**Hand-over note: visit to the joint purchasing office of the public research institutes**

They are tendering for a seven-axis collaborative robot arm for shared laboratory benches, about 1,000 a year. People work beside it, push it aside and teach it by hand.

**What it must do**
- Carry 3 kg at the tool, the tool's own mass included.
- Turn at 150°/s in the four joints nearest the base and at 180°/s in the last three.
- Reach 750 mm from shoulder to tool flange, and park with the wrist within 250 mm of the shoulder. Sweep 300° about its base.
- Return to a taught point within 0.2 mm.
- Notice a 10 N push at the flange.
- Sag no more than 20 mm at the flange if the power fails at rest. Staff must then be able to free shoulder and elbow by hand.
- Offer two independent stop channels, and an enabling device where the hand guides the arm.

**What it must fit**
- Mass up to 21 kg with tool, so that two people can lift it.
- Footprint 260 × 230 mm, plugs aside. The bench plates have four M8 holes: one pair 166 mm apart, the other 132 mm, with 76 mm between the pairs.
- Tool flange to ISO 9409-1-50-4-M6, as the institutes share tools.
- 48 V DC from our separate controller, by M23 plug. Dry indoor air, IP40.

**The laboratory's tool, delivered with the arm**
- A closed holder for a self-contained instrument, 80 mm across and 40 mm high, set off at a right angle to the flange's axis and with a rounded pressing pad.
- Their six-axis force sensor (38 × 14 mm, M3 on a 20 mm circle) sits between arm and holder.

The tender asks that the institutes' own technicians can exchange a joint.

We are a precision machine builder. Tooling has to suit a thousand sets a year, and we have few fitters for fine adjustment, who need an open bench to do it.

The designer's answer:

## What loads the joints

The worst pose is the arm stretched out level, with all 3 kg in the tool's holder.

- The holder's centre lies 124 mm beyond the flange and 107 mm aside, so up to 302 mm from the wrist-bend axis.
- Shoulder: 3 kg × 9.81 × 1.02 m = 30 N·m. About 12 kg of arm with its centre some 0.39 m out adds 46 N·m (estimated). Together: 76 N·m.
- Wrist: 3 kg × 9.81 × 0.302 m = 8.9 N·m, plus about 1.5 N·m for the hand: 10.4 N·m.
- Accuracy: 0.2 mm at 858 mm is 0.013° at the shoulder.

## An elbow that folds flat

Shoulder to elbow is 316 mm along the arm, elbow to wrist 384 mm.

| Elbow | Wrist's closest approach to the shoulder | Verdict |
|---|---|---|
| Axis on the arm's centreline | The 110 mm barrels meet at 2·atan(55/122.5) = 48°, with the wrist 293 mm away | Misses 250 mm |
| Axis set 82.5 mm aside | Folds to 176°, with the wrist 201 mm away | Chosen |

The offset also lengthens the links to 327 and 393 mm. With the 139 mm from wrist to flange face, the reach is 858 mm.

## Gear and motor inside each joint

| Choice | Against it or for it |
|---|---|
| Planetary gear | 3 arcmin of backlash is 0.75 mm at the flange: out |
| Strain wave gear, 100 to 1 | Practically no backlash, short, and hollow for the wires: chosen |
| One large drive size for all seven joints | Adds 0.94 kg of bought parts to each of three joints, 18 N·m at the shoulder: 94 N·m, too much |
| Two sizes | Large for axes 1 to 4, small for 5 to 7: chosen |

| | Large | Small |
|---|---|---|
| Needed | 76 N·m | 10.4 N·m |
| Motor × ratio × efficiency | 1.25 × 100 × 0.7 = 87 N·m | 0.25 × 100 × 0.7 = 17 N·m |
| Gear's average limit | 108 N·m | 11 N·m |
| Allowed | 87 N·m; 125 in a stop | 11 N·m, peak 12; 25 in a stop |
| Motor speed | 2,500 rpm at 150°/s | 3,000 rpm at 180°/s |

Frameless motors sit behind the gears. A crossed roller bearing carries each output, 90 mm across in the large drives and 66 in the small. Two thin 6803 ball bearings carry the rotor. The front one is clamped against the wave generator's thrust, and the rear one floats on a wave washer.

## Feeling a push

Motor current would be the simplest measure. But a gear of 70% efficiency can hide 0.3 × 87 = 26 N·m, or 30 N at the flange. So each output ends in a torque sensor, a disc with four spokes, beyond the gear. The gauges lie at half thickness on the spokes' flanks, where torque bends the spoke and tilting does not. One encoder disc turns with the rotor and another with the output, and one board between them reads both.

## Stopping without power

A friction brake would need a coil and plates around the shaft, in the 11 mm between end plate and board. Instead a 1.5 W solenoid lets a 3 mm pin drop between the six arms of a wheel on the rotor.

- One arm pitch is 60° at the rotor and 0.6° at the joint. If shoulder, elbow and wrist bend all sag by that, the flange drops (858 + 531 + 139) × 0.0105 = 16 mm.
- A rigid catch would overload the gear, so the wheel slips on a bronze band. In the large drives a disc spring gives 0.15 × 380 N × (15 + 8.5 mm) = 1.34 N·m, or about 135 N·m at the joint. When a moving arm is caught, the gear's friction adds to that: 135/0.7 = 193 N·m, over the 157 that it bears again and again, but under the 284 that it bears in a rare shock. In the small drives it is 21/0.7 = 30 N·m, under 54. Such catches are rare, as a stop first ramps the arm down.
- A forked key lifts the pins of axes 1 to 3 through plugged slots. That of axis 4 lies under the elbow's cap.

## Joints built on the bench, links closed round them

A one-piece link would be stiffer, but its drive would have to be pushed in and wired blind. Half shells let the fitter lay a finished, tested drive into an open link and plug it in.

Four radial M6 screws at each end of a large drive clamp the links to it. At 12 N·m each pulls about 12/(0.2 × 0.006) = 10 kN, so friction holds 4 × 10 kN × 0.15 × 0.049 m = 294 N·m, against 193 in a catch. Tilting in a brake stop comes on top and is to be tested. Axis 5 uses M5. At the wrist, radial M3 hold the drives' housings, and M3 through the sensor's rim hold the next link.

Shoulder and upper arm share their two raw castings, and so do the two elbow links. Nine dies therefore make thirteen castings.

## Materials and processes

| Pieces | Material | Process | What it asks of the shape |
|---|---|---|---|
| Base, link half shells | A356 | Gravity die casting, milled, painted | 3.2 mm walls (4 in the base), 2° draft, 1 mm of stock at the seats |
| Gear housings, stator carriers, end plates, wrist band, tool flange | 6061-T6 | Turned, drilled | Round bodies; the drives' pilots are ground |
| Torque sensors, rotor shafts, centring bushes | 7075-T6 | Turned; sensors milled | Windows with round ends |
| Output tubes | Stainless 304 | Turned, ground | Smooth outside, on which seal and bush run |
| Brake wheels; friction bands | Spring steel; phosphor bronze | Laser; turned | Flat outline; plain flange |
| Base floor; heat bridges | 5052; 6063 | Laser; sawn extrusion | Constant section |
| Covers, bumpers, grip | PC-ABS | Injection moulding | Thin walls, latches |
| Keypad, slot plugs | Silicone | Moulded | Draft on every stem |
| Tool mount; coupler; holder | 6061; acetal; ABS | Turned; milled; milled | Pockets open to one side |
| Tool elbow, pad | PA12 | Powder printing | Curved hollow without a core |

Gears, motors, bearings, solenoids, encoder discs, seals, connectors and the force sensor are bought.

## Wires through the middle

Shoulder and elbow at full torque and speed give 2 × 87 × 2.62 = 456 W, about 14 A at 48 V after the gears' losses. The motors' own losses come on top, so the controller must hold the current to the 15 A of the inlet's fuse.

Twelve fine-stranded wires run from board to board through output tubes of 9 mm bore. The short drives twist them most: 166° over 93 mm is 1,780° per metre, within the 2,990 that they bear. They are tied behind each drive's board, so that the twist stays off the plugs.

The base board holds two stop channels. A stop first lets the controller ramp the arm down, then cuts motor power 0.7 s later. A stretched arm swinging down at 150°/s carries at least (3 × 1.02² + 12 × 0.39²) × 2.62 = 13 N·m·s, which the shoulder's spare 11 N·m would stop only in 1.2 s; elbow and wrist add to it when they swing too. So for stops the controller allows 1.25 × 100 = 125 N·m at the large joints and 0.25 × 100 = 25 at the small, within the 157 and 28 that the gears bear again and again. The gears' friction brakes too, so it holds the joints to these limits by their torque sensors. At the shoulder that takes up (125 − 76) × 0.7 = 34 N·m·s in time. The grip on the flange has a guiding button and a three-position enabling switch. The force sensor's lead runs outside the arm, clipped on the elbow.

## Building and exchanging a joint

1. Build output, motor and torque sensor as separate units. Slide the output and then the motor into the gear housing, the wave generator turned slowly, and screw on the torque sensor.
2. Add brake solenoid, encoders and board, and run the drive in.
3. From the base outward, screw one half shell to the last sensor, lay in the next drive, plug it, and close the other half.
4. Fit covers, grip and tool. The keypad is already in place, held between the wrist's two halves.

A technician exchanges a drive in the reverse order, without opening its gear.

## Check against the brief

| Target | Verdict |
|---|---|
| 3 kg, tool included | Met at the shoulder, 76 of 87 N·m; not shown at the wrist, 10.4 of 11 with the hand's share estimated: the hand is to be weighed, and the tool's elbow shortened if it is too heavy; the tool itself takes about 0.6 kg |
| 150 and 180°/s | Needs motors wound for 2,500 and 3,000 rpm at 48 V; to be tested under load |
| 750 mm reach; wrist within 250 mm; 300° sweep | Met: 858 mm; 201 mm; 332° |
| 0.2 mm repeatability | To be tested |
| 10 N push noticed | To be tested |
| Sag under 20 mm | 16 mm by geometry; the pin's fall time is to be tested |
| Freed by hand | Missed: the pins of axes 1 to 4 can be lifted, but a shoulder freed so can drop until relays brake it; the push that the gears and the shorted motors then need is to be tested |
| Two stop channels, enabling device | Laid out; the stops at 125 and 25 N·m are to be tried before release, and the safety assessment is still to be made |
| 21 kg | Met: 18.5 kg estimated, with tool and plug |
| 260 × 230 mm, M8 pattern | Met: about 225 × 200 mm, with 9 mm holes at 166, 132 and 76 mm |
| ISO flange, 48 V, M23 | Met: the 6 mm pin is glued into the laboratory's tool mount and slips into a hole in the flange; a pin in the flange would keep off every shared tool without a hole for it |
| IP40 | Not shown: the standard's 1 mm wire can enter the 1 mm seams, which must be made narrower or lapped, then tested |
| Instrument 80 × 40 mm | Met: about 93 mm between the lid's bosses, 47.5 mm high; the force sensor sits between mount and coupler |
| Joint exchange | Met: each drive comes out whole |
| 1,000 sets a year, few fitters | Nine casting dies, and clutches set on the open bench; tooling cost and fitting time are still to be worked out |

Weak spots that stay open:
- At full stretch only 11 N·m is left to accelerate the shoulder and 1.6 N·m the wrist, so the controller must start gently there.
- Held there for long, the gears carry more than their rated 67 and 7.8 N·m, which shortens their life; by how much is to be worked out from the institutes' duty.
- The outside lead bends more tightly than such cable likes at the ends of the wrist's travel. It needs a wider loop there, or the institutes must be asked to take it as a wearing part.

One more must be mended and tried before release:
- At full speed a wheel arm passes the pin every 3 to 4 ms, and the pin may skip before it catches; a shoulder whose pin is lifted by hand can drop, too. Relays on the drive boards must short the motors' windings when the power goes, to brake both; their room is to be worked out, and so is their torque, which with the clutch's 135 N·m and the gear's friction must stay under the 284 that a large gear bears in a rare shock.
The model doesn't have the relays yet.

design.py (build123d, millimetres) builds the pieces and their assembly, and ends with product, the parts list, where each made piece names the folder of its shop programs. Its other words: bodies: what moves as one, the first standing still; joins: how the copies of a body hold; joints: a tree, each at 0 in the pose drawn; holds_by: the pair that keeps a setting, or hand, or load; stops: copies that meet at the end of a range; couples: gears, screws, belts and cables; order: each copy with the way it comes from, and how far; show: about six seconds of the product at work; stands: false if it is held, hung or bolted down; mounted: what a wall, door or bench holds; yearly: how many are made in a year; spec: the ratings, loads, sizes and flows of such a product; drives: what moves each axis; tools: tool points with their payload; unit: two parts of one bought reducer or screw; harnesses: wires and cables with their ends, holds and runs, cut to length. Part 1 of 4:

FILE: design.py
"""Seven-axis torque-sensing arm with a laboratory tool."""
import math
from bisect import bisect
from functools import cache
from itertools import accumulate
from types import SimpleNamespace

from build123d import *


# ---------------------------------------------------------------- axes
SHOULDER_HEIGHT, UPPER_ARM, ELBOW_OFFSET, FOREARM, WRIST_OFFSET, FLANGE_DISTANCE = 333, 316, 82.5, 384, 88, 107
POSE = (-78, 3, -2, -90, -47, 83, 64)
RANGES = ((-166, 166), (-101, 101), (-166, 166), (-176, -4), (-166, 166), (-1, 215), (-166, 166))
BASE_TURN, GRIP_TURN = 90, 45
SEAM = 1  # gap between two links
COLUMN, ELBOW_COLUMN = 193.5, 122.5  # from the shoulder to the seams of axes 1 and 3; from the elbow to those of axes 3 and 5
FOREARM_ROOT = FOREARM - ELBOW_COLUMN
WRIST_SEAM, HAND_SEAM = 16, 51.5  # the seams of axes 6 and 7, along their axes

# ---------------------------------------------------------------- skin
WALL = 3.2  # of the castings
STOCK = 1  # on the machined faces of castings
DRAFT = 2
# A row is an arch that stands on the parting plane: one foot (x, y), the other foot (x, y), its height, its fullness at each foot (2 is an ellipse).
SHOULDER_ROWS = (
    (55, -197, -55, -197, 55, 2, 2), (55, -166, -55, -166, 55, 2, 2), (60, -140, -55, -134, 55, 2, 2), (73, -113, -48, -112, 54, 2, 2.3),
    (93, -81, -32, -90, 53, 2, 2.5), (115, -45, -15, -73, 53, 2.1, 2.3), (128, -8, -4, -62, 54, 2.2, 2.1), (121, 26, 0, -58, 55, 2.2, 2),
    (97, 49, 1, -56, 55, 2.1, 2), (63, 55, 0, -55, 55, 2, 2), (30, 55, -1.5, -55, 55, 2, 2), (-3, 55, -3, -55, 55, 2, 2))
ELBOW_FEET = ((-137.5, 126, -27.5, 126), (-137.5, 96, -27.5, 98), (-131, 64, -26, 81), (-120, 37, -21, 69), (-100, 21, -15, 60), (-72, 14, -7, 52), (-42, 0, 2, 36))
ELBOW_ROWS = tuple((*feet, h, n, n) for feet, h, n in zip(ELBOW_FEET, (55, 55, 55, 56, 57, 58, 58), (2, 2, 2, 2.2, 2.5, 3, 3)))
ELBOW_SHELL_ROWS = tuple((*feet, h, n, n) for feet, h, n in zip(ELBOW_FEET, (55, 55, 55, 53, 49, 42, 30), (2, 2, 2, 2.1, 2.2, 2.2, 2.2)))
FOREARM_ROWS = (
    (55, -265, -55, -265, 55, 2, 2), (55, -246, -55, -237, 55, 2, 2), (65, -224, -48, -211, 53, 2, 2), (82, -203, -26, -190, 49, 2, 2.1),
    (94, -185, 10, -175, 43, 2.1, 2.2), (101, -156, 43, -150, 37, 2.2, 2.3), (107, -117, 62, -113, 33, 2.2, 2.3), (116, -62, 70, -62, 33, 2.2, 2.3),
    (122, -30, 58, -30, 37, 2.2, 2.2), (125, 0, 43, 0, 39.5, 2.2, 2.2), (118, 22, 50, 22, 33, 2.2, 2.2), (105, 34, 63, 34, 21, 2.1, 2.1), (92, 39.2, 76, 39.8, 7, 2, 2))
FOREARM_COVER_EDGE = ((70, -240), (72, -212), (79, -185), (88, -125), (96, -60), (94, -28), (87.1, 5))
FOREARM_COVER_WALL, COVER_GAP, FOREARM_BLEND = 3, 0.2, 5
WRIST_R, WRIST_DRUM = 43.5, 86.8  # the forearm's drum, from the seam of axis 6 out to the cover
WRIST_ROWS = ((132, -55, 44, -55, 44, 2, 2), (132, -25, 44, -20, 44, 2, 2), (132, 3, 44, 16, 44, 2, 2), (129, 31, 44, 50, 44, 2, 2), (125, 48, 46, 72, 41, 2, 2), (120, 62, 52, 82.4, 35.5, 2, 2))
BAND_TOP, NECK_FLOOR, NECK_TOP, BAND_PILOT = 13, 17.5, 35, 62
# A drop is a round outline with a blunt tail: height, radius, the tail's reach, its half width, the outline's tilt.
ELBOW_TAIL = 140  # the way the tail points
ELBOW_DRUM = ((-2, 55, 73, 27, 0), (69, 52, 70, 26, 8))
ELBOW_BUMPER = ((69, 52, 70, 26, 8), (79, 51, 64, 25, 7), (89, 47, 55, 22, 5), (98, 41, 44, 19, 2), (104, 34, 34, 15, 0))
ELBOW_CAP_R, ELBOW_CAP_TOP, ELBOW_SCOOP = 32.5, 111, 57
ELBOW_DRUM_ROOM = ((-12, 51.8, 69.8, 23, 0), (45, 49.3, 67.3, 22.5, 5), (80, 45, 60, 22, 8))
ELBOW_LIP = ((67, 49.4, 66.8, 24, 8), (71, 49, 65.5, 23, 8))  # centres the bumper
ELBOW_BUMPER_ROOM = ((68, 49.7, 67.9, 25, 8), (78, 48.7, 61.6, 24, 7), (87, 45.2, 53.6, 21, 5), (95, 40, 43.8, 18, 2), (100, 35.5, 36, 15, 0))
ELBOW_LEDGE, ELBOW_CAP_SCREW, ELBOW_SLOTS, ELBOW_SLOT = 102, (21, -5), (-15, 0, 15), (11, 3)
# Two latches hold each elbow bumper on barbs in the drum: 0.8 deep, and freed through the hole under the cap. Outlines (y, z)
ELBOW_LATCH, ELBOW_WINDOW = ((44.2, 58.5), (45, 60), (45.3, 88.5), (42.75, 92.5), (43.1, 58.5)), (62, 67.5)
ELBOW_BARB = ((50, 66.5), (47, 66.5), (44.2, 63.2), (44.2, 62.4), (50, 62.4))
WRIST_NECK = ((-2, 44, 74, 24, 0), (NECK_TOP, 42.7, 72, 23, 0))
WRIST_NECK_ROOM = ((NECK_FLOOR, 38.8, 63, 22, 0), (NECK_TOP + 12, 39.9, 64.3, 23, 0))
WRIST_BUMPER = ((NECK_TOP, 42.7, 72, 23, 0), (42, 41, 69, 21, 0), (49, 35.5, 61, 17, 0), (54, 26.5, 51, 13, 0))
WRIST_BUMPER_ROOM = ((NECK_TOP - 1, 40.4, 69.8, 22, 0), (41, 38.8, 66.8, 20, 0), (47, 34.2, 60, 16, 0), (50.5, 28.5, 53.5, 13, 0))
WRIST_CAP = ((53, 24, 48.5, 12, 0), (54.5, 23.5, 48, 12, 0), (56, 19, 43, 10, 0))
# Two hooks hold the wrist cap under ribs in the bumper: 0.7 deep, on 60 degree ramps that let go when it is prised off. Outlines (y, z)
WRIST_HOOK = ((17, 53.5), (17, 42.11), (17.9, 41.6), (17.9, 41.2), (16.9, 39), (16.05, 39), (15.9, 53.5))
WRIST_CATCH, WRIST_SLOT = ((17.2, 42), (18.6, 41.2), (18.8, 51), (17.1, 51)), ((14.5, 50), (17.15, 50), (17.15, 54), (14.5, 54))
NECK_POSTS, NECK_CLIP = ((-14, 0), (20, -11)), (20, 15.5, 110)
# The base: height, then half of the outline from its nose round to the end of its tail.
BASE_ROWS = (
    (1, 71, 55, 58, 4, 90, -42, 73, -82, 55, -128, 51, -150, 33, -154), (22, 69, 53, 56, 3, 87, -41, 71, -81, 54, -127, 50, -149, 32, -153),
    (46, 66, 50, 53, 2, 82, -39, 67, -79, 52, -125, 48, -148, 31, -152), (68, 62, 46, 49, 1, 74, -36, 62, -74, 46, -118, 40, -143, 25, -149),
    (82, 59, 43, 45, 0, 67, -31, 55, -63, 39, -98, 29, -121, 16, -128), (95, 57, 41, 42, 0, 61, -26, 52, -52, 38, -74, 25, -88, 13, -93),
    (109, 56, 40, 40, 0, 57, -24, 51, -43, 38, -56, 24, -64, 12, -66))
BASE_NECK = ((124, 55.4), (140, 54.8))
BASE_ANGLES = (0, 45, 90, 115, 137, 155, 168, 180)
BASE_SCOOP = ((-175, 55), (-62, 43), (6, 65.5), (6, 115), (-175, 115))  # the hollow on each side that holds the sockets
FLOOR, FOOT, FOOT_OUTLINE, BASE_WALL = 3, 14, ((40, 50), (-16, 101), (-120, 78), (-134, 30)), 4
FLOOR_NOSE = 44, 72  # where the floor's two front arcs meet; they lap the base's wall by 2 or more
BASE_RECESS = -82, 18, 81  # its end, width and floor
NETWORK_WINDOW, NETWORK_HEIGHT, NETWORK_DEPTH = (16, 13.4), 88.3, 20  # for an RJ45 jack in the recess's end
NETWORK_LUGS, NETWORK_LUG, NETWORK_THREAD = (13.5, 13), (7, 2), 8  # the jack's two lugs: aside and behind its face; their width and thickness
FOOT_HOLES, FOOT_HOLE = ((-32, 83), (-108, 66)), 9
GRIP_R, GRIP_REACH, GRIP_ROOT, GRIP_TIP = 45, 87, 38, 32  # radius; reach and half widths of the handle
GRIP_ROOF, GRIP_SLOPE, GRIP_SPLIT, GRIP_BOTTOM, GRIP_WALL = 72, 14, 78, 88, 2.2  # along axis 7; the roof's height is that at the tip
GRIP_RING_SCREWS, GRIP_SCREWS = ((10, 38), (10, -38), (-20, 34), (-20, -34)), ((78, 17), (78, -17))
STAY_SCREWS = ((43, 23), (43, -23))
GRIP_TIP_SEAT = 82.4
STAY, GRIP_RIB = 3, (24, 51, 27.2)  # thickness of the steel stays; ends and side of the tray's ribs
GRIP_BUTTON, GRIP_BUTTON_AT = (24, 7), 66
GRIP_BOARD, GRIP_BOARD_AT, GRIP_BOARD_HOLES = (26, 28), (60, -8, 81), ((9, 3), (9, -9))
# The enabling switch is off when let go, on at half its stroke, and off again when squeezed right in. Its body, where that lies behind the button, and its ears
ENABLING_STROKE, ENABLING_BODY, ENABLING_AT, ENABLING_EARS = 3, (20, 12, 16), (-3, 0, -4.2), (12, 5.4)
KEYPAD_AT, KEYPAD_WAY = (85, 69.5, 0), (-0.3, -1, 0)
KEYS = ((0, -6, 26), (-15, 15, 9), (0, 20, 9), (15, 15, 9))  # x, y, diameter
KEYPAD_FEET = ((19, -17), (-19, -17), (9, 25), (-9, 25))
KEYPAD_KEY = 4
KEYPAD_POSTS, KEYPAD_DEPTH, KEYPAD_BOARD = ((26, 0), (-26, 0), (0, -26)), 9, 66

# ---------------------------------------------------------------- flange, ISO 9409-1-50-4-M6
FLANGE_D, FLANGE_BORE, FLANGE_CIRCLE, FLANGE_PIN = 63, 31.5, 50, 6
FLANGE_PIN_TURN, TOOL_SOCKET_TURN = -45, 135  # from the grip
FLANGE_PLATE, FLANGE_PLATE_D, FLANGE_HOLLOW, FLANGE_WAY, TOOL_SOCKET_AT = 6, 84, 40, 82.5, 94.5
FLANGE_GROOVES, FLANGE_GROOVE = (91, 102), (1, 0.5)  # where the rings round the flange start; their width and depth

# ---------------------------------------------------------------- tool
TOOL_TURN, HOLDER_TURN, PAD_TURN = -5, 134, 178
MOUNT_PLATE, MOUNT_SEAT, MOUNT_LENGTH, CELL_D, CELL_LENGTH, COUPLER_LENGTH = 11, 5, 34, 38, 14, 23
COUPLER_STEPS = ((62, 10), (58, COUPLER_LENGTH))  # diameter and height
CELL_CIRCLE, MOUNT_BORE, CELL_SEAT, COUPLER_BORE, COUPLER_SPIGOT = 20, 28, 7, 44, 10
COUPLER_SCREW_TURNS, COUPLER_SCREW_AT = (57, -57), 5.5
BEND_D, BEND_R, BEND_LEAD, BEND_EAR, BEND_SPIGOT, BEND_SEAT = 56, 37, 16, 32.5, 36, 16
HOLDER_D, HOLDER_HIGH, HOLDER_AT, HOLDER_WALL, HOLDER_LID, LID_SINK = 114, 56, 70, 3, 3, 2.5
SLEEVE = 4.5  # the holes for the sleeves that take the screws' preload off the acetal
PAD = ((1, 0.6, ((-33, 24), (-19, 25), (2, 25.5), (21, 26), (29, 24), (32.5, 16), (33.5, 7), (37, 2), (37.5, -3), (39.5, -8), (38, -15), (32, -20), (16, -21), (-5, -21.5),
                 (-24, -23), (-34, -22), (-36.5, -15), (-38, -5), (-38, 8), (-37, 18))),
       (2.8, 1.6, ((-16, 21), (-3, 22), (10, 20.5), (19, 19), (21.5, 12), (22, 0), (21, -12), (17, -17), (7, -16.5), (-5, -15), (-16, -14), (-20, -8), (-23, 2), (-23, 12))))

# ---------------------------------------------------------------- screws
PITCH = {2: 0.4, 2.5: 0.45, 3: 0.5, 4: 0.7, 5: 0.8, 6: 1}
CLEAR = {2: 2.4, 2.5: 2.9, 3: 3.4, 4: 4.5, 5: 5.5, 6: 6.6}
CAP_HEAD = {2: 3.8, 2.5: 4.5, 3: 5.5, 4: 7, 5: 8.5, 6: 10}
BUTTON_HEAD = {3: 5.7, 5: 9.5, 6: 10.5}
COUNTERBORE = {2: 4.4, 2.5: 5.5, 6: 11}  # DIN 974-1
HEAD_ROOM = 0.5  # of a counterbore where the standard's has no room
PILOT = {2.2: 1.7, 2.9: 2.3}  # for tapping screws
LEAD_IN = 0.5
RIM_BREAK = 0.4, 1  # the chamfer round each mouth, and how deep the cutter's point runs beside it
RADIAL_ANGLES = (60, 120, 240, 300)  # the screws that hold a link on a drive
# They pass through clearance holes, bear on flat seats, and clamp the link to the drive's dry seat, which with its shoulder alone locates it.
# Those of the large drives are of class 12.9, zinc flake coated, and are tightened to 12 N m; the others are of class 10.9.
RADIAL_WELL, SEAT_PLAY = {3: 6.2, 5: 10, 6: 11}, 0.08  # the play takes up the offset between two half shells
CROSS_SEAT, CROSS_WELL, CROSS_BORE, CROSS_BOSS, CROSS_THREAD = 9, 6, 6.5, 5.5, 10  # the M3 screws that draw two half shells together
# Two dowels locate each pair of half shells; their holes are the datum for the seats of both halves
DOWEL, DOWEL_LENGTH, DOWEL_DEPTH = 3, 8, 5
DOWEL_SLOT = 3.6, 3.02  # in the shell that goes on last, one hole is a slot that points at the other
SHOULDER_DOWELS, ELBOW_DOWELS = ((-52, -185), (9, 52)), ((-134.5, 114), (-30.5, 114))
FOREARM_DOWELS, WRIST_DOWELS = ((-52, -253), (25, 40.7)), ((47, -43), (129, -43))
# Bosses: x, y, and the way to the wall.
SHOULDER_SCREWS = ((86, -77, -33), (116, 19, 20), (84, 44, 78), (-39, -113, 155))
ELBOW_SCREWS, ELBOW_CORNER = ((-30, 66, 30), (-65, 21, -110), (-106, 38.5, -135)), (-59, 18, -60)
FOREARM_SCREWS = ((9, -186, 115), (72, -115, 170), (84, -185, -25), (111, -42, 0))
WRIST_SCREWS = ((55, 46, 180), (119, 33, 10))
SHOULDER_CLIP, FOREARM_CLIP, CLIP_SEAT, CLIP_ARM, CLIP_LOOP = (101, -51, -30), (55, -147, 145), 6, 8, 3
FOREARM_COVER_BOSSES, FOREARM_COVER_SPAN = ((97, -150, -8), (119, -8, 0)), 7
UNLOCK_BOSS = -40, -106, 145  # seats the plug of axis 3 where the wall slants
SHOULDER_RIBS, FOREARM_RIBS = (9,), (21,)
SERVICE_HOLE, SERVICE_SEAT = (-101, 69), 50  # a tapped hole in each elbow link, shut by a screw
ELBOW_GROOVE, ELBOW_GROOVE_WIDE, ELBOW_GROOVE_FLOOR = ((-84, 51), (-84, 68)), 3, 53.5  # on the side of link 4
ELBOW_RELIEF = (-58, -4), 20, 0.5  # where the two housings' parting faces pass each other with the arm straight: place, diameter, depth
LEAD_CLIP_AT, LEAD_CLIP_UP, LEAD_CLIP_WAY = (-132.6, 72, 8), (-0.95, -0.26, 0.13), (-0.26, 0.95, 0)  # on top of link 4, for the sensor's lead
LEAD_CLIP, LEAD_CLIP_LOOP, SENSOR_LEAD = (18, 10, 1.5), (3, 8), 3.5  # its foot; its loop's radius and length

# ---------------------------------------------------------------- base
SUPPLY_SOCKET, SIGNAL_SOCKETS = (-1, 20, 41), ((-1, 46, 58), (1, 46, 58), (1, 20, 41))  # side, distance along the hollow's wall, height
# Each status light is a blade that tapers upward, let into the end wall of a hollow.
LIGHT_AT, LIGHT_LEAN, LIGHT_LENGTH, LIGHT_WIDTHS = (74.5, 19), 7.5, 56, (13.5, 10.5, 3.5)  # its foot (y, z); its widths at the foot, half way up and at the tip
LIGHT_THICK, LIGHT_SINK = 3, 1
LIGHT_WALL, LAMP_AT, LAMP_HOLE, LAMP_TAIL = 5.5, 19, 5.1, 4  # the wall under it
# Two hooks hold it behind the wall, 0.35 deep: their holes' distance from the lamp, their width, and their outline from the hole's axis
LIGHT_HOOK_SPAN, LIGHT_HOOK_WIDE = 12, 1.8
LIGHT_HOOK = ((2.3, 0.5), (2.3, -5.55), (2.9, -5.55), (2.9, -5.9), (2.3, -7.5), (1.25, -7.5), (1.15, 0.5))
LIGHT_HOLES = [LAMP_AT + k * LIGHT_HOOK_SPAN for k in (-1, 0, 1)]
FLOOR_SCREWS, FLOOR_THREAD = ((60, 0, 0), (-143, 0, 180), (-68, 79, 102), (-68, -79, -102)), 9.5
BASE_BOARD_AT, BASE_BOARD_HOLES, BASE_BOARD_RIM, BASE_BOARD_POST = -90, ((-38, 38, 90), 28), 4, 10

# ---------------------------------------------------------------- drives
# Along each axis z = 0 is the seam between the links, and +z is the output side.
LARGE = SimpleNamespace(
    name="Large", frame="Large", seat=98, skin=55, radial=6, radial_screw=12, head_seat=51.5, housing_screws=10.5, sensor_screws=21, band=27,
    bolt=4, bearing=90, bearing_wide=15, bearing_bore=20, rollers=64, outer_circle=80, inner_circle=46, outer_screw=20, sensor_bolt=5, sensor_screw=16, sensor_sink=5,
    spline=85, spline_wide=10, spline_circle=75, spline_holes=12, teeth=63.5, cup=21.8, boss=40, boss_circle=30, boss_holes=8, boss_bolt=6, boss_thick=5, spline_screw=20, spline_sink=10, cup_screw=12, cord=1.5,
    stator=70, stack=18, winding=5, air=51, rotor=40, rim=2, stack_at=-43.5, barrel=79, plate=79, plate_circle=74.5,
    flange=95, motor_circle=90.4, motor_holes=(4, 45), motor_bolt=2.5, motor_screw=10, motor_thread=8,
    sensor=10, hub=29, sensor_rim=40, spoke=6, radial_holes=True, spring=0.8)
SMALL = SimpleNamespace(
    name="Small", frame="Small", seat=76, skin=43.5, radial=3, radial_screw=10, head_seat=41.5, housing_screws=11, sensor_screws=17, band=20,
    bolt=3, bearing=66, bearing_wide=12, bearing_bore=11, rollers=43, outer_circle=57, inner_circle=30, outer_screw=16, sensor_bolt=3, sensor_screw=12, sensor_sink=3,
    spline=50, spline_wide=6, spline_circle=44, spline_holes=6, teeth=35.56, cup=18.5, boss=23, boss_circle=17, boss_holes=6, boss_bolt=3, boss_thick=3, spline_screw=16, spline_sink=8, cup_screw=8, cord=1,
    stator=50, stack=8, winding=4, air=35, rotor=26, rim=1.6, stack_at=-36, barrel=64, plate=69, plate_circle=58,
    flange=64, motor_circle=57, motor_holes=(3, 12), motor_bolt=3, motor_screw=30, motor_thread=11,
    sensor=8, hub=19, sensor_rim=31, spoke=4, radial_holes=False, spring=0.5)
ROLL = SimpleNamespace(**{**vars(SMALL), "frame": "Forearm", "seat": 98, "skin": 55, "radial": 5, "radial_screw": 12, "head_seat": 52, "band": 23, "hub": 27, "sensor_rim": 40, "radial_holes": True})  # the small drive in a large barrel
KEYPAD = SimpleNamespace(seat=64, skin=38, band=4)
SIZES = {s.frame: s for s in (LARGE, SMALL, ROLL)}
RATIO, SLIP, CLOSE, PRESS = 100, 0.04, 0.01, 0.012  # CLOSE: the play of the ground pilots that centre the gear
BALL_BORE, BALL_D, BALL_WIDE, BALL_SHOULDER = 17, 26, 5, 9.8  # bearing 6803, sealed on both sides (2RS), of clearance C3 for its press fits; the radius of what bears on its inner ring
BALL_SEAT, BALL_FLOAT = BALL_D - PRESS, 1.4  # the front bearing is clamped in its seat; the rear one floats on a wave washer of this working height
WAVE_WASHER = 25.6, 21.4, 0.3, 3  # outside, bore, sheet, waves
BALL_CAP, BALL_CAP_BORE, BALL_CAP_CIRCLE, BALL_CAP_DRAW, BALL_CAP_SINK = (37, 1.5), 23.6, 32, 0.15, 2.5  # the cap takes the wave generator's thrust of 120 N; the bearing stands proud of its seat by the draw
PLUG_BORE, PLUG_GRIP, HOUSING_SEAT, BOND = 16, 0.05, 15, 0.05
SHAFT_TAIL, SHAFT_BORE, TUBE_D, TUBE_BORE, TUBE_HEAD, TUBE_FLAT = 16, 12, 11, 9, 14, (5.2, 3.2)  # a flat: its distance from the axis, and its length
SHAFT_SEAL, TAIL_BUSH = (14, 2.5), (13, 3)  # between the rotor shaft and the output tube: diameter and width
TAIL_BUSH_PRESS, TAIL_BUSH_BORE = 0.06, 11.07  # the bore once pressed in, 11 E10: 0.05 to 0.12 of play on the tube
TUBE_BUSH = 8, 3, 0.8  # in each mouth of the tube: bore, length, collar
CENTRING_BUSH = -4, 9  # its ends
FOIL_RELIEF, FOIL_TAB = (9, 3), (9.5, 5.2, 0.8)  # where the gauges' leads leave their terminal: radius and height; the terminal's tab
PLATE, PLATE_SPIGOT, PLATE_SCREWS = 4, 1.2, (10, 130, 250)
SKIRT, SKIRT_RIM, MOTOR_FLANGE = 4.5, 9.5, 4  # the gear housing's skirt reaches past the circular spline, and the motor is screwed to its rim
HOUSING_THREAD, SENSOR_THREAD, CARRIER_THREAD, LEAD_NOTCH = {3: 12, 5: 12, 6: 13}, 11, 8, (8, 6)
LEAD_BUSH = 5.3, 6.5, 8  # the motor's leads pass the brake wheel inside it: bore, diameter, height
HUB_CLIP_CIRCLE, CLIP_POST = 30, (10, 6)
HUB_CLIPS = {3: (2, 167), 4: (0, 103), 7: (0, 75)}  # by link: which hole, and the clip's turn
# Behind the end plate, measured from its back.
WHEEL_AT, WHEEL, WHEEL_ROOT, WHEEL_TIP, WHEEL_ARMS, WHEEL_ARM, SPRING, CIRCLIP = 1.5, 1.5, 12, 26, 6, (5, 3), 1.6, 1
WHEEL_BORE, FRICTION_FLANGE, NUT, NUT_PITCH, TAIL_THREAD = 18, (31.5, 1), (19, 2.5), 0.75, (3, 7.3)
SPRING_BORE, SPRING_D, SPRING_FREE = 16.3, 31.5, 1.85  # DIN 2093
RING_AT, SHAFT_END, BOARD_AT, BOARD_D, BOARD, TUBE_END = 7.5, 9.1, 11, 68, 1.6, 18.2
BUS_HEADERS, BUS_PEG, BUS_PEG_SPAN = ((26, 0, 0), (-10, -21.3, 330)), 1.7, 12.5  # Nano-Fit, in and out: x and y between their pegs, and the way they face
# The two encoder discs face opposite sides of the board; each is read by a chip 0.9 high, across a gap of 0.4.
RING_D, RING_READER, RING_GAP, RING_DISC, RING_HUB, RING_SCREW = 30, 11.24, 1.3, 1.3, 19, 16.7
RING_SEAT, RING_LIP, RING_SCREWS = 15, 0.6, (150, 60)  # each hub's lip stops on the end of its shaft or tube, and so sets the gap
# The large drives' power stage lies on two gap pads over a heat bridge to the end plate: 2.4 K/W, so 13 K at 87 N m.
STAGE_AT, GAP_PAD, BRIDGE_TOP, BRIDGE_GROOVE = (-10, 22), (9, 12, 2.5), 8.6, (4, 1)  # the groove clears the motor header's pins
BRIDGE_FOOT, BRIDGE_SHELF, BRIDGE_SEAT, BRIDGE_SCREWS = (26.6, 33), 4.6, 6, ((-15, 29.4), (-5, 29.4))
POST_R, POST_ANGLES, BOLT_R, BOLT_ANGLE, BOLT_FEET, LEAD_R, LEAD_ANGLE = 29, (150, 330, 30, 210), 24.5, 180, (4, 8), 30, 54
BOLT_FOOT, BOLT_BODY, BOLT_TIP, BOLT_STROKE, BOLT_ARMATURE = 2.5, (4, 18), 3.6, 2.5, (10, 16)
GUIDE_AT, GUIDE, GUIDE_WIDE, GUIDE_EYE, GUIDE_TIE, GUIDE_LEG = 20.6, 2, 5, (18, 24), 16, (7, 3)
# A forked key goes through these slots and wedges up the brake pin's knob on axes 1 to 3; that of axis 4 lies under the elbow's cap.
UNLOCK_SLOT, UNLOCK_AT, UNLOCK_PLUG, UNLOCK_FACES = (14, 4), BOLT_BODY[1] + BOLT_STROKE / 2, 3.5, {1: 65.2, 2: 50, 3: 41}
for s in SIZES.values():
    s.spline_back = -s.cup - s.spline_wide
    s.nose = 4.8 - s.cup
    s.front_ball = s.spline_back - 1 - BALL_WIDE
    s.barrel_end = s.stack_at - s.stack - s.winding - 2
    s.back = s.barrel_end - PLATE
    s.skirt_end = s.spline_back - SKIRT
    s.motor_seat = s.skirt_end - MOTOR_FLANGE if s is LARGE else s.barrel_end  # of the motor's screws
    s.face = s.bearing_wide + 1 + s.sensor


# ---------------------------------------------------------------- frames
def link_frames():
    steps = ((0, 0, SHOULDER_HEIGHT), (0, -90, 0), (0, 90, UPPER_ARM), (ELBOW_OFFSET, 90, 0), (-ELBOW_OFFSET, -90, FOREARM), (0, 90, 0), (WRIST_OFFSET, 90, 0))
    frames = [Pos(0, 0, 0) * Rot(0, 0, BASE_TURN)]
    for (across, twist, along), angle in zip(steps, POSE):
        frames.append(frames[-1] * Pos(across, 0, 0) * Rot(twist, 0, 0) * Rot(0, 0, angle) * Pos(0, 0, along))
    return frames


def frame(origin, z, x=None):
    return Plane(origin=origin, x_dir=x, z_dir=z).location


def polar(r, angle):
    return r * math.cos(math.radians(angle)), r * math.sin(math.radians(angle))


LINK = link_frames()
# Where each link's shells lie: their parting plane is their own z = 0.
SHELL = [LINK[0], LINK[1] * frame((0, 0, 0), (-1, 0, 0), (0, -1, 0)), LINK[2] * frame((0, 0, 0), (-1, 0, 0), (0, 0, 1)), LINK[3] * frame((ELBOW_OFFSET, 0, 0), (0, 1, 0), (1, 0, 0)),
         LINK[4], LINK[5] * frame((0, 0, 0), (1, 0, 0), (0, 1, 0)), LINK[6], LINK[7] * Rot(0, 0, GRIP_TURN)]
UP, DOWN = (Align.CENTER, Align.CENTER, Align.MIN), (Align.CENTER, Align.CENTER, Align.MAX)


# ---------------------------------------------------------------- sculpted bodies
def eased(rows, between=3):
    """More rows, on curves that pass through the given ones and never overshoot them."""
    rates = [[v - u for u, v in zip(a, b)] for a, b in zip(rows, rows[1:])]
    slopes = [rates[0], *([2 * p * q / (p + q) if p * q > 0 else 0 for p, q in zip(a, b)] for a, b in zip(rates, rates[1:])), rates[-1]]
    return [[(1 + 2 * t) * (1 - t) ** 2 * a + t * (1 - t) ** 2 * p + t * t * (3 - 2 * t) * b + t * t * (t - 1) * q for a, b, p, q in zip(rows[k], rows[k + 1], slopes[k], slopes[k + 1])]
            for k in range(len(rows) - 1) for t in (i / between for i in range(between))] + [list(rows[-1])]


def arch(row, sink):
    """The outline of one row. Its legs reach sink below the parting plane; without sink it is closed by its mirror image."""
    a, b, high = Vector(row[0], row[1]), Vector(row[2], row[3]), row[4]
    fine = []
    for k in range(201):
        c, s, power = math.cos(k * math.pi / 200), math.sin(k * math.pi / 200) * (k < 200), 2 / row[5 + (k > 100)]
        fine.append((a + b) / 2 + (a - b) / 2 * math.copysign(abs(c) ** power, c) + Vector(0, 0, high * s ** power))
    run = [0, *accumulate((q - p).length for p, q in zip(fine, fine[1:]))]
    marks = [run[-1] * k / 14 for k in range(15)]
    points = [a, *(fine[(i := bisect(run, s) - 1)] + (fine[i + 1] - fine[i]) * ((s - run[i]) / (run[i + 1] - run[i])) for s in marks[1:-1]), b]
    rise = Vector(0, 0, marks[1])
    if not sink:
        return Wire([Edge.make_spline(points[::-1] + [Vector(p.X, p.Y, -p.Z) for p in points[1:-1]], periodic=True, parameters=list(range(29)))])
    low = Vector(0, 0, sink)
    return Wire([Edge.make_spline([a - low, *points, b - low], [rise, -rise], parameters=[-sink / 11, *range(15), 14 + sink / 11], scale=False), Edge.make_line(b - low, a - low)])


def inset(rows, wall):
    """The rows of a body that lies wall inside the given one."""
    out = []
    for k, r in enumerate(rows):
        before, after = rows[max(k - 1, 0)], rows[min(k + 1, len(rows) - 1)]
        a, b = Vector(after[0] - before[0], after[1] - before[1]), Vector(after[2] - before[2], after[3] - before[3])
        climb = (after[4] - before[4]) / ((a + b) / 2).length
        a, b = a.normalized() * wall, b.normalized() * wall
        out.append((r[0] - a.Y, r[1] + a.X, r[2] + b.Y, r[3] - b.X, r[4] - wall * min(math.hypot(1, climb), 2.5), *r[5:]))
    return out


@cache
def body(rows, wall=0, whole=False):
    """The half of a link that stands on its parting plane, or the whole link; with wall, the room inside it."""
    return Solid.make_loft([arch(row, 0 if whole else 4 if wall else 3) for row in inset(eased(rows), wall) if row[4] > 3])


def drop(z, r, reach, half, tilt, wall=0):
    """A round outline with a blunt tail toward +x."""
    r, reach, half = r - wall, reach - wall, half - wall / 2
    corner = Vector(math.sqrt(reach ** 2 - half ** 2), half)
    flank = math.degrees(math.asin(half / reach) + math.acos(r / reach))
    side = lambda angle: Vector(polar(r / math.cos(math.radians(max(flank - angle, 0))), angle))
    points = [Vector(reach, 0), Vector(polar(reach, 11)), corner * (1 - (reach - r) / reach / 12), *(side(angle) for angle in (36, 52, 70, 90, 112, 135, 157)), Vector(-r, 0)]
    points += [Vector(p.X, -p.Y) for p in points[-2:0:-1]]
    turns = [0, 11, 23, 36, 52, 70, 90, 112, 135, 157, 180]
    turns += [360 - t for t in turns[-2::-1]]
    return Wire([Edge.make_spline([Vector(p.X, p.Y, z - p.X * math.tan(math.radians(tilt))) for p in points], periodic=True, parameters=turns)])


def drops(rows, wall=0, turn=0):
    return Solid.make_loft([drop(*row, wall) for row in rows]).rotate(Axis.Z, turn)


@cache
def base_body(wall=0):
    """The flared foot; with wall, the room inside it."""
    rows = [(r[0], r[1], 0, *r[2:], 0) for r in BASE_ROWS] + [(z, *(v for angle in BASE_ANGLES for v in polar(r, angle))) for z, r in BASE_NECK]
    rings = [[Vector(x, y, r[0]) for x, y in zip(r[1::2], r[2::2])] for r in eased(rows)]
    rings = [ring + [Vector(p.X, -p.Y, p.Z) for p in ring[-2:0:-1]] for ring in rings]
    outlines = []
    for k, ring in enumerate(rings):
        below, above = rings[max(k - 1, 0)], rings[min(k + 1, len(rings) - 1)]
        ways = [(ring[(i + 1) % len(ring)] - ring[i - 1]).cross(above[i] - below[i]).normalized() for i in range(len(ring))]
        points = [p - Vector(n.X, n.Y, n.Z * (0 < k < len(rings) - 1)) * wall for p, n in zip(ring, ways)]
        outlines.append(Wire([Edge.make_spline(points, periodic=True, parameters=[*BASE_ANGLES, *(360 - a for a in BASE_ANGLES[-2::-1])])]))
    return Solid.make_loft(outlines)


# ---------------------------------------------------------------- features that the castings share
def turned(profile):
    """A solid of revolution about z from its (radius, z) outline."""
    return Solid.revolve(Face(Wire.make_polygon([(r, 0, z) for r, z in profile])), 360, Axis.Z)


def rod(d, start, end):
    return Solid.make_cylinder(d / 2, (Vector(end) - Vector(start)).length, Plane(origin=start, z_dir=Vector(end) - Vector(start)))


def peg(d, start, end, draft=1.5):
    """A boss or a well that widens from start to end."""
    way = Vector(end) - Vector(start)
    return Solid.make_cone(d / 2, d / 2 + way.length * math.tan(math.radians(draft)), way.length, Plane(origin=start, z_dir=way))


def slab(width, length, low=-5, high=70, draft=DRAFT):
    """A rib along z that thickens toward the wall, for draft."""
    more = 2 * (high - low) * math.tan(math.radians(draft))
    return Solid.make_loft([Wire.make_rect(width, length, Plane.XY.offset(low)), Wire.make_rect(width + more, length + more, Plane.XY.offset(high))], True)


def pair(profile, wide, taper=0):
    """Two prisms along x, one on each side of the axis, from the (y, z) outline of one; with taper they widen upward."""
    low = min(z for _, z in profile)
    prism = Solid.make_loft([Wire.make_polygon([(side * (wide / 2 + (z - low) * math.tan(math.radians(taper))), y, z) for y, z in profile]) for side in (1, -1)], True)
    return [prism, prism.rotate(Axis.Z, 180)]


def below(z):
    return Solid.make_box(900, 900, 300, Plane((-450, -450, z - 300)))


def seat_band(at, size):
    """The thick band at a shell's mouth that grips a drive, as cast. at lies on the seam, with z into the link and x along the pull."""
    r = size.seat / 2 - STOCK
    block = frame((0, 0, size.band / 2), (1, 0, 0), (0, 1, 0)) * slab(2 * size.skin + 2, size.band + 10)
    return at * block.cut(turned([(0, -10), (r, -10), (r, size.band), (r + 25, size.band + 20), (0, size.band + 20)]).rotate(Axis.Z, 180))


def seat_depth(size, screws=0):
    """A drive's seat ends in a shoulder, on which its housing or its sensor stops."""
    return size.band + 2 if not screws else HOUSING_SEAT if screws == size.housing_screws else size.face


def seat_bore(at, size, screws=0, turn=0):
    """What the mill takes from a mouth: its end face, the chamfer of its rim, the seat and its lead-in."""
    r, face, depth, edge, deep = size.seat / 2, SEAM / 2, seat_depth(size, screws), size.skin - RIM_BREAK[0], RIM_BREAK[1]
    rim = [(edge + 2 * deep, face), (edge + deep, face + deep), (edge, face)] if screws else []
    return at * turned([(0, -8), (size.skin + 2, -8), (size.skin + 2, face), *rim, (r + LEAD_IN, face), (r, face + LEAD_IN), (r, depth), (0, depth)]).rotate(Axis.Z, 180)


def radial_places(at, size, depth, turn=0):
    """Where the heads of a flange's radial screws bear."""
    return [at * Rot(0, 0, angle + turn) * frame((size.head_seat, 0, depth), (1, 0, 0), (0, 0, 1)) for angle in RADIAL_ANGLES]


def radial_holes(at, size, depth, turn=0):
    r, well = CLEAR[size.radial] / 2, RADIAL_WELL[size.radial] / 2
    return [place * turned([(0, -6), (r, -6), (r, 0), (well, 0), (well, 7), (0, 7)]) for place in radial_places(at, size, depth, turn)]


def wall_bosses(places, top=-5, r=CROSS_BOSS, root=55):
    with BuildPart() as boss:
        with BuildSketch(Plane.XY.offset(top)):
            with BuildLine():
                ThreePointArc(polar(r, 110), (-r, 0), polar(r, -110))
                Polyline(polar(r, -110), (12, -r - 4.7), (12, r + 4.7), polar(r, 110))
            make_face()
        extrude(amount=root - top, taper=-DRAFT, dir=(0, 0, 1))
    return [Pos(x, y) * Rot(0, 0, way) * boss.part for x, y, way in places]


def cross_wells(screws):
    """The cored wells for the heads of the cross screws, with stock for their counterbores."""
    return [Pos(x, y) * Rot(0, 0, way) * peg(CROSS_WELL, (0, 0, CROSS_SEAT + STOCK), (0, 0, 60), DRAFT) for x, y, way in screws]


def cross_holes(screws, dowels, tapped):
    """Tapped, or counterbored in the floor of each cored well; and the dowels' holes."""
    r, clear, slope = CROSS_BORE / 2, CLEAR[3] / 2, math.tan(math.radians(DRAFT))
    cast = CROSS_SEAT + STOCK + (r - CROSS_WELL / 2) / slope
    hole = rod(3, (0, 0, -2), (0, 0, CROSS_THREAD)) if tapped else turned([(0, -2), (clear, -2), (clear, CROSS_SEAT), (r, CROSS_SEAT), (r, cast), (r + 45 * slope, cast + 45), (0, cast + 45)])
    return [Pos(x, y) * Rot(0, 0, way) * hole for x, y, way in screws] + [rod(DOWEL, (x, y, -2), (x, y, DOWEL_DEPTH)) for x, y in dowels]


def dowel_slot(dowels):
    (x, y), (x1, y1) = dowels
    with BuildSketch() as slot:
        with Locations((x, y)):
            SlotOverall(*DOWEL_SLOT, rotation=math.degrees(math.atan2(y1 - y, x1 - x)))
    return slot.sketch


def clip_hole(clip):
    return rod(3, (*clip[:2], 0), (*clip[:2], CLIP_SEAT + 8))


def ribs(rows, places, high=5):
    out = []
    for row in (inset(eased(rows), WALL + high)[k] for k in places):
        across = Vector(row[0] - row[2], row[1] - row[3])
        way = Vector(-across.Y, across.X).normalized()
        web = frame(((row[0] + row[2]) / 2, (row[1] + row[3]) / 2, 0), (0, 0, 1), across) * slab(across.length + 4 * high + 2 * WALL, 2.5, high=row[4] + high + 2 * WALL)
        out.append(web.cut(Solid.extrude(Pos(way * -8) * Face(arch(row, 6)), way * 16)))
    return out


# Each mouth lies on a seam, with z into its link.
BASE_MOUTH = frame((0, 0, SHOULDER_HEIGHT - COLUMN), (0, 0, -1), (1, 0, 0))
COLUMN_MOUTH, SHOULDER_MOUTH = frame((0, -COLUMN, 0), (0, 1, 0), (0, 0, 1)), frame((0, 0, 0), (1, 0, 0), (0, 0, 1))
ARM_MOUTH, ELBOW_MOUTH = frame((-ELBOW_OFFSET, ELBOW_COLUMN, 0), (0, -1, 0), (0, 0, 1)), frame((0, 0, 0), (0, 0, 1), polar(1, ELBOW_TAIL))
ROOT_MOUTH, DRUM_MOUTH = frame((0, -FOREARM_ROOT, 0), (0, 1, 0), (0, 0, 1)), frame((WRIST_SEAM, 0, 0), (1, 0, 0), (0, 0, 1))
BAND_MOUTH, HAND_MOUTH, FLANGE_MOUTH = Pos(0, 0, -WRIST_SEAM), frame((WRIST_OFFSET, -HAND_SEAM, 0), (0, 1, 0), (0, 0, 1)), Pos(0, 0, HAND_SEAM)
KEYPAD_MOUTH = frame(KEYPAD_AT, KEYPAD_WAY, (0, 0, 1))
# For each axis: the mouth that holds its housing, and the one that its sensor carries. Mouth, drive, depth and turn of the radial screws.
HOUSINGS = {k: (at, s, s.housing_screws, turn) for k, (at, s, turn) in enumerate(
    ((BASE_MOUTH, LARGE, 0), (SHOULDER_MOUTH, LARGE, 90), (COLUMN_MOUTH, LARGE, 0), (ELBOW_MOUTH, LARGE, 0), (ARM_MOUTH, ROLL, 90), (DRUM_MOUTH, SMALL, 0), (HAND_MOUTH, SMALL, 90)), 1)}
SENSORS = {k: (at, s, s.sensor_screws, turn) for k, (at, s, turn) in enumerate(
    ((COLUMN_MOUTH, LARGE, 0), (SHOULDER_MOUTH, LARGE, 90), (ARM_MOUTH, LARGE, 90), (ELBOW_MOUTH, LARGE, 0), (ROOT_MOUTH, ROLL, 0), (BAND_MOUTH, SMALL, 0), (FLANGE_MOUTH, SMALL, 0)), 1)}
RIM_SCREWS = [polar(35, 30 + 60 * k) for k in range(6)]  # axes 6 and 7 are screwed to the face of their sensor's rim
CLOCKS = {1: 180, 2: 0, 3: 270, 4: 0, 5: 150, 6: 270, 7: 150}  # the motor is turned so that its board faces the incoming wires
FLIP = Rot(180, 0, 0)


def tail_place(k):
    """The back of a drive's end plate, in the link that holds it."""
    at, s, _, turn = HOUSINGS[k]
    return at * Rot(0, 0, turn - CLOCKS[k]) * Pos(0, 0, -s.back)


def unlock_place(k):
    """The face of a slot's plug, with z outward."""
    return tail_place(k) * Rot(0, 0, BOLT_ANGLE) * frame((UNLOCK_FACES[k], 0, UNLOCK_AT), (1, 0, 0), (0, 1, 0))


def unlock_slot(k):
    with BuildPart() as slot:
        with BuildSketch(Plane(unlock_place(k)).offset(5)):
            SlotOverall(*UNLOCK_SLOT)
        extrude(amount=-18)
    return slot.part


def make_unlock_plug():
    with BuildPart() as plug:
        with BuildSketch():
            SlotOverall(*(size + 0.3 for size in UNLOCK_SLOT))
        extrude(amount=-UNLOCK_PLUG, taper=1)
        chamfer(plug.edges().group_by(Axis.Z)[0], LEAD_IN)
    return plug.part


# ---------------------------------------------------------------- base
def scoops(wall=0):
    side = Vector(BASE_SCOOP[2]) - Vector(BASE_SCOOP[1])
    more = side / side.X * (LIGHT_SINK + LIGHT_WALL - wall) * bool(wall)  # the end wall is thicker, for the light
    with BuildPart() as hollows:
        with BuildSketch(Plane.XY.offset(FOOT - 20 * bool(wall))):
            Polygon(*[Vector(corner) + more * (corner in BASE_SCOOP[2:4]) for corner in BASE_SCOOP], align=None)
            if wall:
                offset(amount=wall - 20 * math.tan(math.radians(DRAFT)), kind=Kind.INTERSECTION)
        extrude(amount=130, taper=-DRAFT)
        mirror(about=Plane.XZ)
    return hollows.part


def tail_recess(wall=0):
    """The way to the network socket."""
    end, wide, floor = BASE_RECESS
    with BuildPart() as recess:
        with BuildSketch(Plane.XY.offset(floor - wall)):
            with Locations((end + wall - 40, 0)):
                RectangleRounded(80, wide + 2 * wall, 3 + wall)
        extrude(amount=40, taper=-DRAFT)
    return recess.part


NETWORK_SOCKET = frame((BASE_RECESS[0], 0, NETWORK_HEIGHT), (-1, 0, 0), (0, -1, 0))
NETWORK_SCREWS = [(BASE_RECESS[0] + NETWORK_LUGS[1], side * NETWORK_LUGS[0]) for side in (1, -1)]


def network_window(reach=2):
    with BuildPart() as window:
        with BuildSketch(Plane(NETWORK_SOCKET).offset(-BASE_WALL - 1)):
            RectangleRounded(*NETWORK_WINDOW, 1.5)
        extrude(amount=reach + BASE_WALL + 1, taper=-1)
    return window.part


def socket_place(side, along, height):
    start, end = Vector(BASE_SCOOP[1]), Vector(BASE_SCOOP[2])
    way, lean = (end - start).normalized(), math.tan(math.radians(DRAFT))
    out = Vector(-way.Y, way.X)
    at = start + way * along - out * (height - FOOT) * lean
    return frame((at.X, side * at.Y, height), (out.X, side * out.Y, lean), (way.X, side * way.Y, 0))


def light_place(side):
    """The floor of a light's pocket, with x up along the blade."""
    lean = math.tan(math.radians(DRAFT))
    return frame((BASE_SCOOP[2][0] + (LIGHT_AT[1] - FOOT) * lean, side * LIGHT_AT[0], LIGHT_AT[1]), (-1, 0, lean), (lean, 0, 1)) * Rot(0, 0, -side * LIGHT_LEAN) * Pos(0, 0, -LIGHT_SINK)


def light_sketch(play=0, longer=0):
    start = -play - longer
    foot, waist, tip = (wide / 2 + play for wide in LIGHT_WIDTHS)
    with BuildSketch() as blade:
        with BuildLine():
            flank = ThreePointArc((start, -foot), (LIGHT_LENGTH / 2, -waist), (LIGHT_LENGTH, -tip))
            TangentArc((LIGHT_LENGTH, -tip), (LIGHT_LENGTH, tip), tangent=flank % 1)
            ThreePointArc((LIGHT_LENGTH, tip), (LIGHT_LENGTH / 2, waist), (start, foot))
            Line((start, foot), (start, -foot))
        make_face()
        fillet(blade.vertices().group_by(Axis.X)[0], 2.5 + play)
    return blade.sketch


def light_pocket(side, reach=4):
    """It is drawn toward the tail, and has room at its foot for the mark of the window's gate."""
    ends = (Pos(-out, 0, 0) * light_place(side) * light_sketch(0.2 + out * math.tan(math.radians(1)), 0.5).wire() for out in (0, reach))
    return Solid.make_loft(list(ends), True)


def foot_sketch(wall=0):
    with BuildSketch() as foot:
        Polygon(*FOOT_OUTLINE, *[(x, -y) for x, y in FOOT_OUTLINE[::-1]], align=None)
        fillet(foot.vertices(), 13)
        if wall:
            offset(amount=-wall)
    return foot.sketch


@cache
def base_skin():
    with BuildPart() as skin:
        add(base_body())
        add([scoops(), tail_recess()], mode=Mode.SUBTRACT)
        extrude(Pos(0, 0, FLOOR - 1.5) * foot_sketch(), FOOT - FLOOR + 1.5, taper=DRAFT)
    return skin.part


@cache
def base_room():
    r, top, low = LARGE.seat / 2 - STOCK, BASE_MOUTH.position.Z, BASE_MOUTH.position.Z - LARGE.band
    with BuildPart() as room:
        add(base_body(BASE_WALL))
        add([scoops(BASE_WALL), tail_recess(BASE_WALL)], mode=Mode.SUBTRACT)
        extrude(foot_sketch(BASE_WALL), FOOT - BASE_WALL, taper=DRAFT)
        add(wall_bosses(FLOOR_SCREWS[:2], r=4.5, root=120) + wall_bosses(FLOOR_SCREWS[2:], root=FOOT - 1), mode=Mode.SUBTRACT)
        add(wall_bosses([(x, side * y, side * 102) for x, y in FOOT_HOLES for side in (1, -1)], r=8, root=FOOT - 1), mode=Mode.SUBTRACT)
        add([peg(7, (x, y, NETWORK_HEIGHT), (x, y, low), DRAFT) for x, y in NETWORK_SCREWS], mode=Mode.SUBTRACT)
        add(turned([(r - 0.5, top + 2), (r + 0.5, low), (r + 5, low), (r + 7, low + 10), (r + 14, low + 10), (r + 14, top + 2)]), mode=Mode.SUBTRACT)
    return room.part


def make_base_housing():
    with BuildPart() as base:
        add(base_skin())
        add(base_room(), mode=Mode.SUBTRACT)
        add([below(FLOOR), seat_bore(*HOUSINGS[1]), network_window(), unlock_slot(1), light_pocket(1), light_pocket(-1)], mode=Mode.SUBTRACT)
        add(radial_holes(*HOUSINGS[1]), mode=Mode.SUBTRACT)
        r = FOOT_HOLE / 2
        with Locations(*[(x, side * y) for x, y in FOOT_HOLES for side in (1, -1)]):
            add(turned([(0, 0), (r, 0), (r, FOOT - LEAD_IN), (r + 2 * LEAD_IN, FOOT + LEAD_IN), (0, FOOT + LEAD_IN)]), mode=Mode.SUBTRACT)
        add([rod(4, (x, y, 0), (x, y, FLOOR + FLOOR_THREAD)) for x, y, _ in FLOOR_SCREWS], mode=Mode.SUBTRACT)
        add(holes(3, NETWORK_SCREWS, NETWORK_HEIGHT, NETWORK_HEIGHT + NETWORK_THREAD), mode=Mode.SUBTRACT)
        add([light_place(side) * rod(LAMP_HOLE, (x, 0, 0.5), (x, 0, -LIGHT_WALL - 0.5)) for side in (1, -1) for x in LIGHT_HOLES], mode=Mode.SUBTRACT)
        for places, d in (([socket_place(*SUPPLY_SOCKET)], 20), ([socket_place(*s) for s in SIGNAL_SOCKETS], 16)):
            with Locations(*places):
                Cylinder(d / 2, 2 * BASE_WALL + 1, mode=Mode.SUBTRACT)
    return base.part


def floor_sketch():
    rim = [(BASE_ROWS[0][1] - 1, 0), *((x * 0.99, y * 0.98) for x, y in zip(BASE_ROWS[0][2:-1:2], BASE_ROWS[0][3::2])), (BASE_ROWS[0][-1] + 1, 0)]
    with BuildSketch() as floor:
        with BuildLine():
            nose = TangentArc(rim[0], FLOOR_NOSE, tangent=(0, 1))
            TangentArc(FLOOR_NOSE, rim[2], tangent=nose % 1)
            Line(rim[2], rim[5])
            RadiusArc(rim[5], rim[6], -32)
            RadiusArc(rim[6], rim[7], -130)
            mirror(about=Plane.XZ)
        make_face()
        add(foot_sketch())
    return floor.sketch


BASE_POSTS = [(BASE_BOARD_AT + x, side * BASE_BOARD_HOLES[1]) for x in BASE_BOARD_HOLES[0] for side in (1, -1)]


def make_base_floor():
    with BuildPart() as floor:
        extrude(floor_sketch(), FLOOR, dir=(0, 0, 1))
        with Locations(*[(x, side * y) for x, y in FOOT_HOLES for side in (1, -1)]):
            Hole(FOOT_HOLE / 2)
        for places, m in ((FLOOR_SCREWS, 4), (BASE_POSTS, 3)):
            with Locations(*[Pos(*p[:2]) * Rot(180, 0, 0) for p in places]):
                CounterSinkHole(CLEAR[m] / 2, 1.12 * m + 0.1, counter_sink_angle=90)
    return floor.part


def make_status_window():
    with BuildPart() as window:
        extrude(light_sketch(), LIGHT_THICK, taper=DRAFT)
        fillet(window.edges().group_by(Axis.Z)[-1], 1.2)
        with Locations(Pos(LAMP_AT, 0) * Rot(0, 0, 90)):
            add(pair([(LIGHT_HOOK_SPAN + out, z) for out, z in LIGHT_HOOK], LIGHT_HOOK_WIDE, 0.6))
    return window.part

# ---------------------------------------------------------------- links 1 and 2: the same two castings
@cache
def shoulder_room():
    with BuildPart() as room:
        add(body(SHOULDER_ROWS, WALL))
        add([seat_band(at, LARGE) for at in (COLUMN_MOUTH, SHOULDER_MOUTH)], mode=Mode.SUBTRACT)
        add(wall_bosses(SHOULDER_SCREWS) + wall_bosses([SHOULDER_CLIP], CLIP_SEAT, 4) + wall_bosses([UNLOCK_BOSS], r=4), mode=Mode.SUBTRACT)
        add(ribs(SHOULDER_ROWS, SHOULDER_RIBS), mode=Mode.SUBTRACT)
    return room.part


@cache
def shoulder_casting():
    with BuildPart() as shell:
        add(body(SHOULDER_ROWS))
        add(shoulder_room(), mode=Mode.SUBTRACT)
        add(below(0), mode=Mode.SUBTRACT)
    return shell.part


def shoulder_shell(link, back):
    """The back shell is tapped and carries the cable clip; the front one, its mirror image, takes the screws' heads."""
    with BuildPart() as shell:
        add(shoulder_casting())
        add([seat_bore(*SENSORS[link]), seat_bore(*HOUSINGS[link + 1])], mode=Mode.SUBTRACT)
        add(radial_holes(*SENSORS[link]) + radial_holes(*HOUSINGS[link + 1]), mode=Mode.SUBTRACT)
        add([*cross_holes(SHOULDER_SCREWS, SHOULDER_DOWELS, back), unlock_slot(link + 1)] + [clip_hole(SHOULDER_CLIP)] * back, mode=Mode.SUBTRACT)
        if not back:
            extrude(dowel_slot(SHOULDER_DOWELS), DOWEL_DEPTH, mode=Mode.SUBTRACT)
            mirror(about=Plane.XY, mode=Mode.REPLACE)
    return shell.part


def make_shoulder_back_shell():
    return shoulder_shell(1, True)


def make_shoulder_front_shell():
    return shoulder_shell(1, False)


def make_upper_arm_back_shell():
    return shoulder_shell(2, True)


def make_upper_arm_front_shell():
    return shoulder_shell(2, False)


# ---------------------------------------------------------------- links 3 and 4: the same two castings
@cache
def elbow_skin():
    with BuildPart() as skin:
        add(body(ELBOW_ROWS))
        add(drops(ELBOW_DRUM, turn=ELBOW_TAIL))
        add(drops(ELBOW_LIP, turn=ELBOW_TAIL))
    return skin.part


@cache
def elbow_room():
    r = LARGE.seat / 2 - STOCK
    with BuildPart() as room:
        add(body(ELBOW_ROWS, WALL))
        add(drops(ELBOW_DRUM_ROOM, turn=ELBOW_TAIL))
        add(seat_band(ARM_MOUTH, LARGE), mode=Mode.SUBTRACT)
        add(wall_bosses(ELBOW_SCREWS, r=4.5), mode=Mode.SUBTRACT)
        add([barb.rotate(Axis.Z, ELBOW_TAIL) for barb in pair(ELBOW_BARB, 6.5)], mode=Mode.SUBTRACT)
        add(turned([(r, -STOCK), (ELBOW_SCOOP + 4, -STOCK), (ELBOW_SCOOP + 4, 3), (r + 5, 5), (r + 5, LARGE.band + 4), (r + 3, LARGE.band + 4), (r, LARGE.band)]), mode=Mode.SUBTRACT)
    return room.part


@cache
def elbow_casting():
    with BuildPart() as housing:
        add(elbow_skin())
        add(elbow_room(), mode=Mode.SUBTRACT)
        add(below(0), mode=Mode.SUBTRACT)
    return housing.part


def service_hole():
    return Pos(*SERVICE_HOLE, SERVICE_SEAT) * turned([(0, -9), (1.5, -9), (1.5, 0), (3, 0), (3, 10), (0, 10)])


def elbow_housing(link):
    with BuildPart() as housing:
        add(elbow_casting())
        add([seat_bore(*SENSORS[link]), seat_bore(*HOUSINGS[link + 1])], mode=Mode.SUBTRACT)
        add(radial_holes(*SENSORS[link]) + radial_holes(*HOUSINGS[link + 1]) + cross_holes(ELBOW_SCREWS, ELBOW_DOWELS, True) + [service_hole()] * (link == 4), mode=Mode.SUBTRACT)
        with Locations(ELBOW_RELIEF[0]):
            Cylinder(ELBOW_RELIEF[1] / 2, 2 * ELBOW_RELIEF[2], mode=Mode.SUBTRACT)
        if link == 4:
            with BuildSketch(Plane.XY.offset(ELBOW_GROOVE_FLOOR)):
                SlotCenterPoint((Vector(ELBOW_GROOVE[0]) + Vector(ELBOW_GROOVE[1])) / 2, ELBOW_GROOVE[1], ELBOW_GROOVE_WIDE)
            extrude(amount=8, mode=Mode.SUBTRACT)
    return housing.part


def make_upper_elbow_housing():
    return elbow_housing(3)


def make_lower_elbow_housing():
    return elbow_housing(4)


@cache
def elbow_shell_skin():
    with BuildPart() as skin:
        add(body(ELBOW_SHELL_ROWS))
        add(peg(2 * ELBOW_SCOOP - 0.4, (0, 0, -5), (0, 0, 70), DRAFT), mode=Mode.SUBTRACT)  # room for the other half of the elbow
    return skin.part


@cache
def elbow_shell_room():
    with BuildPart() as room:
        add(body(ELBOW_SHELL_ROWS, WALL))
        add([peg(2 * (ELBOW_SCOOP + WALL), (0, 0, -5), (0, 0, 70), DRAFT), seat_band(ARM_MOUTH, LARGE)], mode=Mode.SUBTRACT)
        add(wall_bosses(ELBOW_SCREWS + (ELBOW_CORNER,)), mode=Mode.SUBTRACT)
    return room.part


def elbow_shell(link):
    mouth = SENSORS[3] if link == 3 else HOUSINGS[5]
    with BuildPart() as shell:
        add(elbow_shell_skin())
        add(elbow_shell_room(), mode=Mode.SUBTRACT)
        add(below(0), mode=Mode.SUBTRACT)
        add(seat_bore(*mouth), mode=Mode.SUBTRACT)
        add(radial_holes(*mouth) + cross_holes(ELBOW_SCREWS, ELBOW_DOWELS, False) + [service_hole()] * (link == 3), mode=Mode.SUBTRACT)
        extrude(dowel_slot(ELBOW_DOWELS), DOWEL_DEPTH, mode=Mode.SUBTRACT)
        mirror(about=Plane.XY, mode=Mode.REPLACE)
    return shell.part


def make_upper_elbow_shell():
    return elbow_shell(3)


def make_lower_elbow_shell():
    return elbow_shell(4)


INLAYS = [Rot(0, 0, ELBOW_TAIL + angle) * Pos(61.5 - abs(angle) / 15, 0, 66) for angle in ELBOW_SLOTS]


def elbow_slots():
    with BuildPart() as slots:
        with BuildSketch(*[Plane(at) for at in INLAYS]):
            SlotOverall(*ELBOW_SLOT, rotation=90)
        extrude(amount=25, taper=-1)
    return slots.part


def make_elbow_inlay():
    """Shuts a slot in the bumper's tail."""
    with BuildPart() as inlay:
        with BuildSketch(Plane.XY.offset(2)):
            SlotOverall(*(size - 0.2 for size in ELBOW_SLOT), rotation=90)
        extrude(amount=12, taper=-1)
        split(bisect_by=Plane(Pos(0, 0, 9.3) * Rot(0, 55, 0)), keep=Keep.BOTTOM)
    return inlay.part


def latch_windows(reach=3):
    face, (low, high) = ELBOW_LATCH[1][0], ELBOW_WINDOW
    return [window.rotate(Axis.Z, ELBOW_TAIL) for window in pair([(face - 2.5, low), (face + reach, low), (face + reach, high), (face - 2.5, high)], 8)]
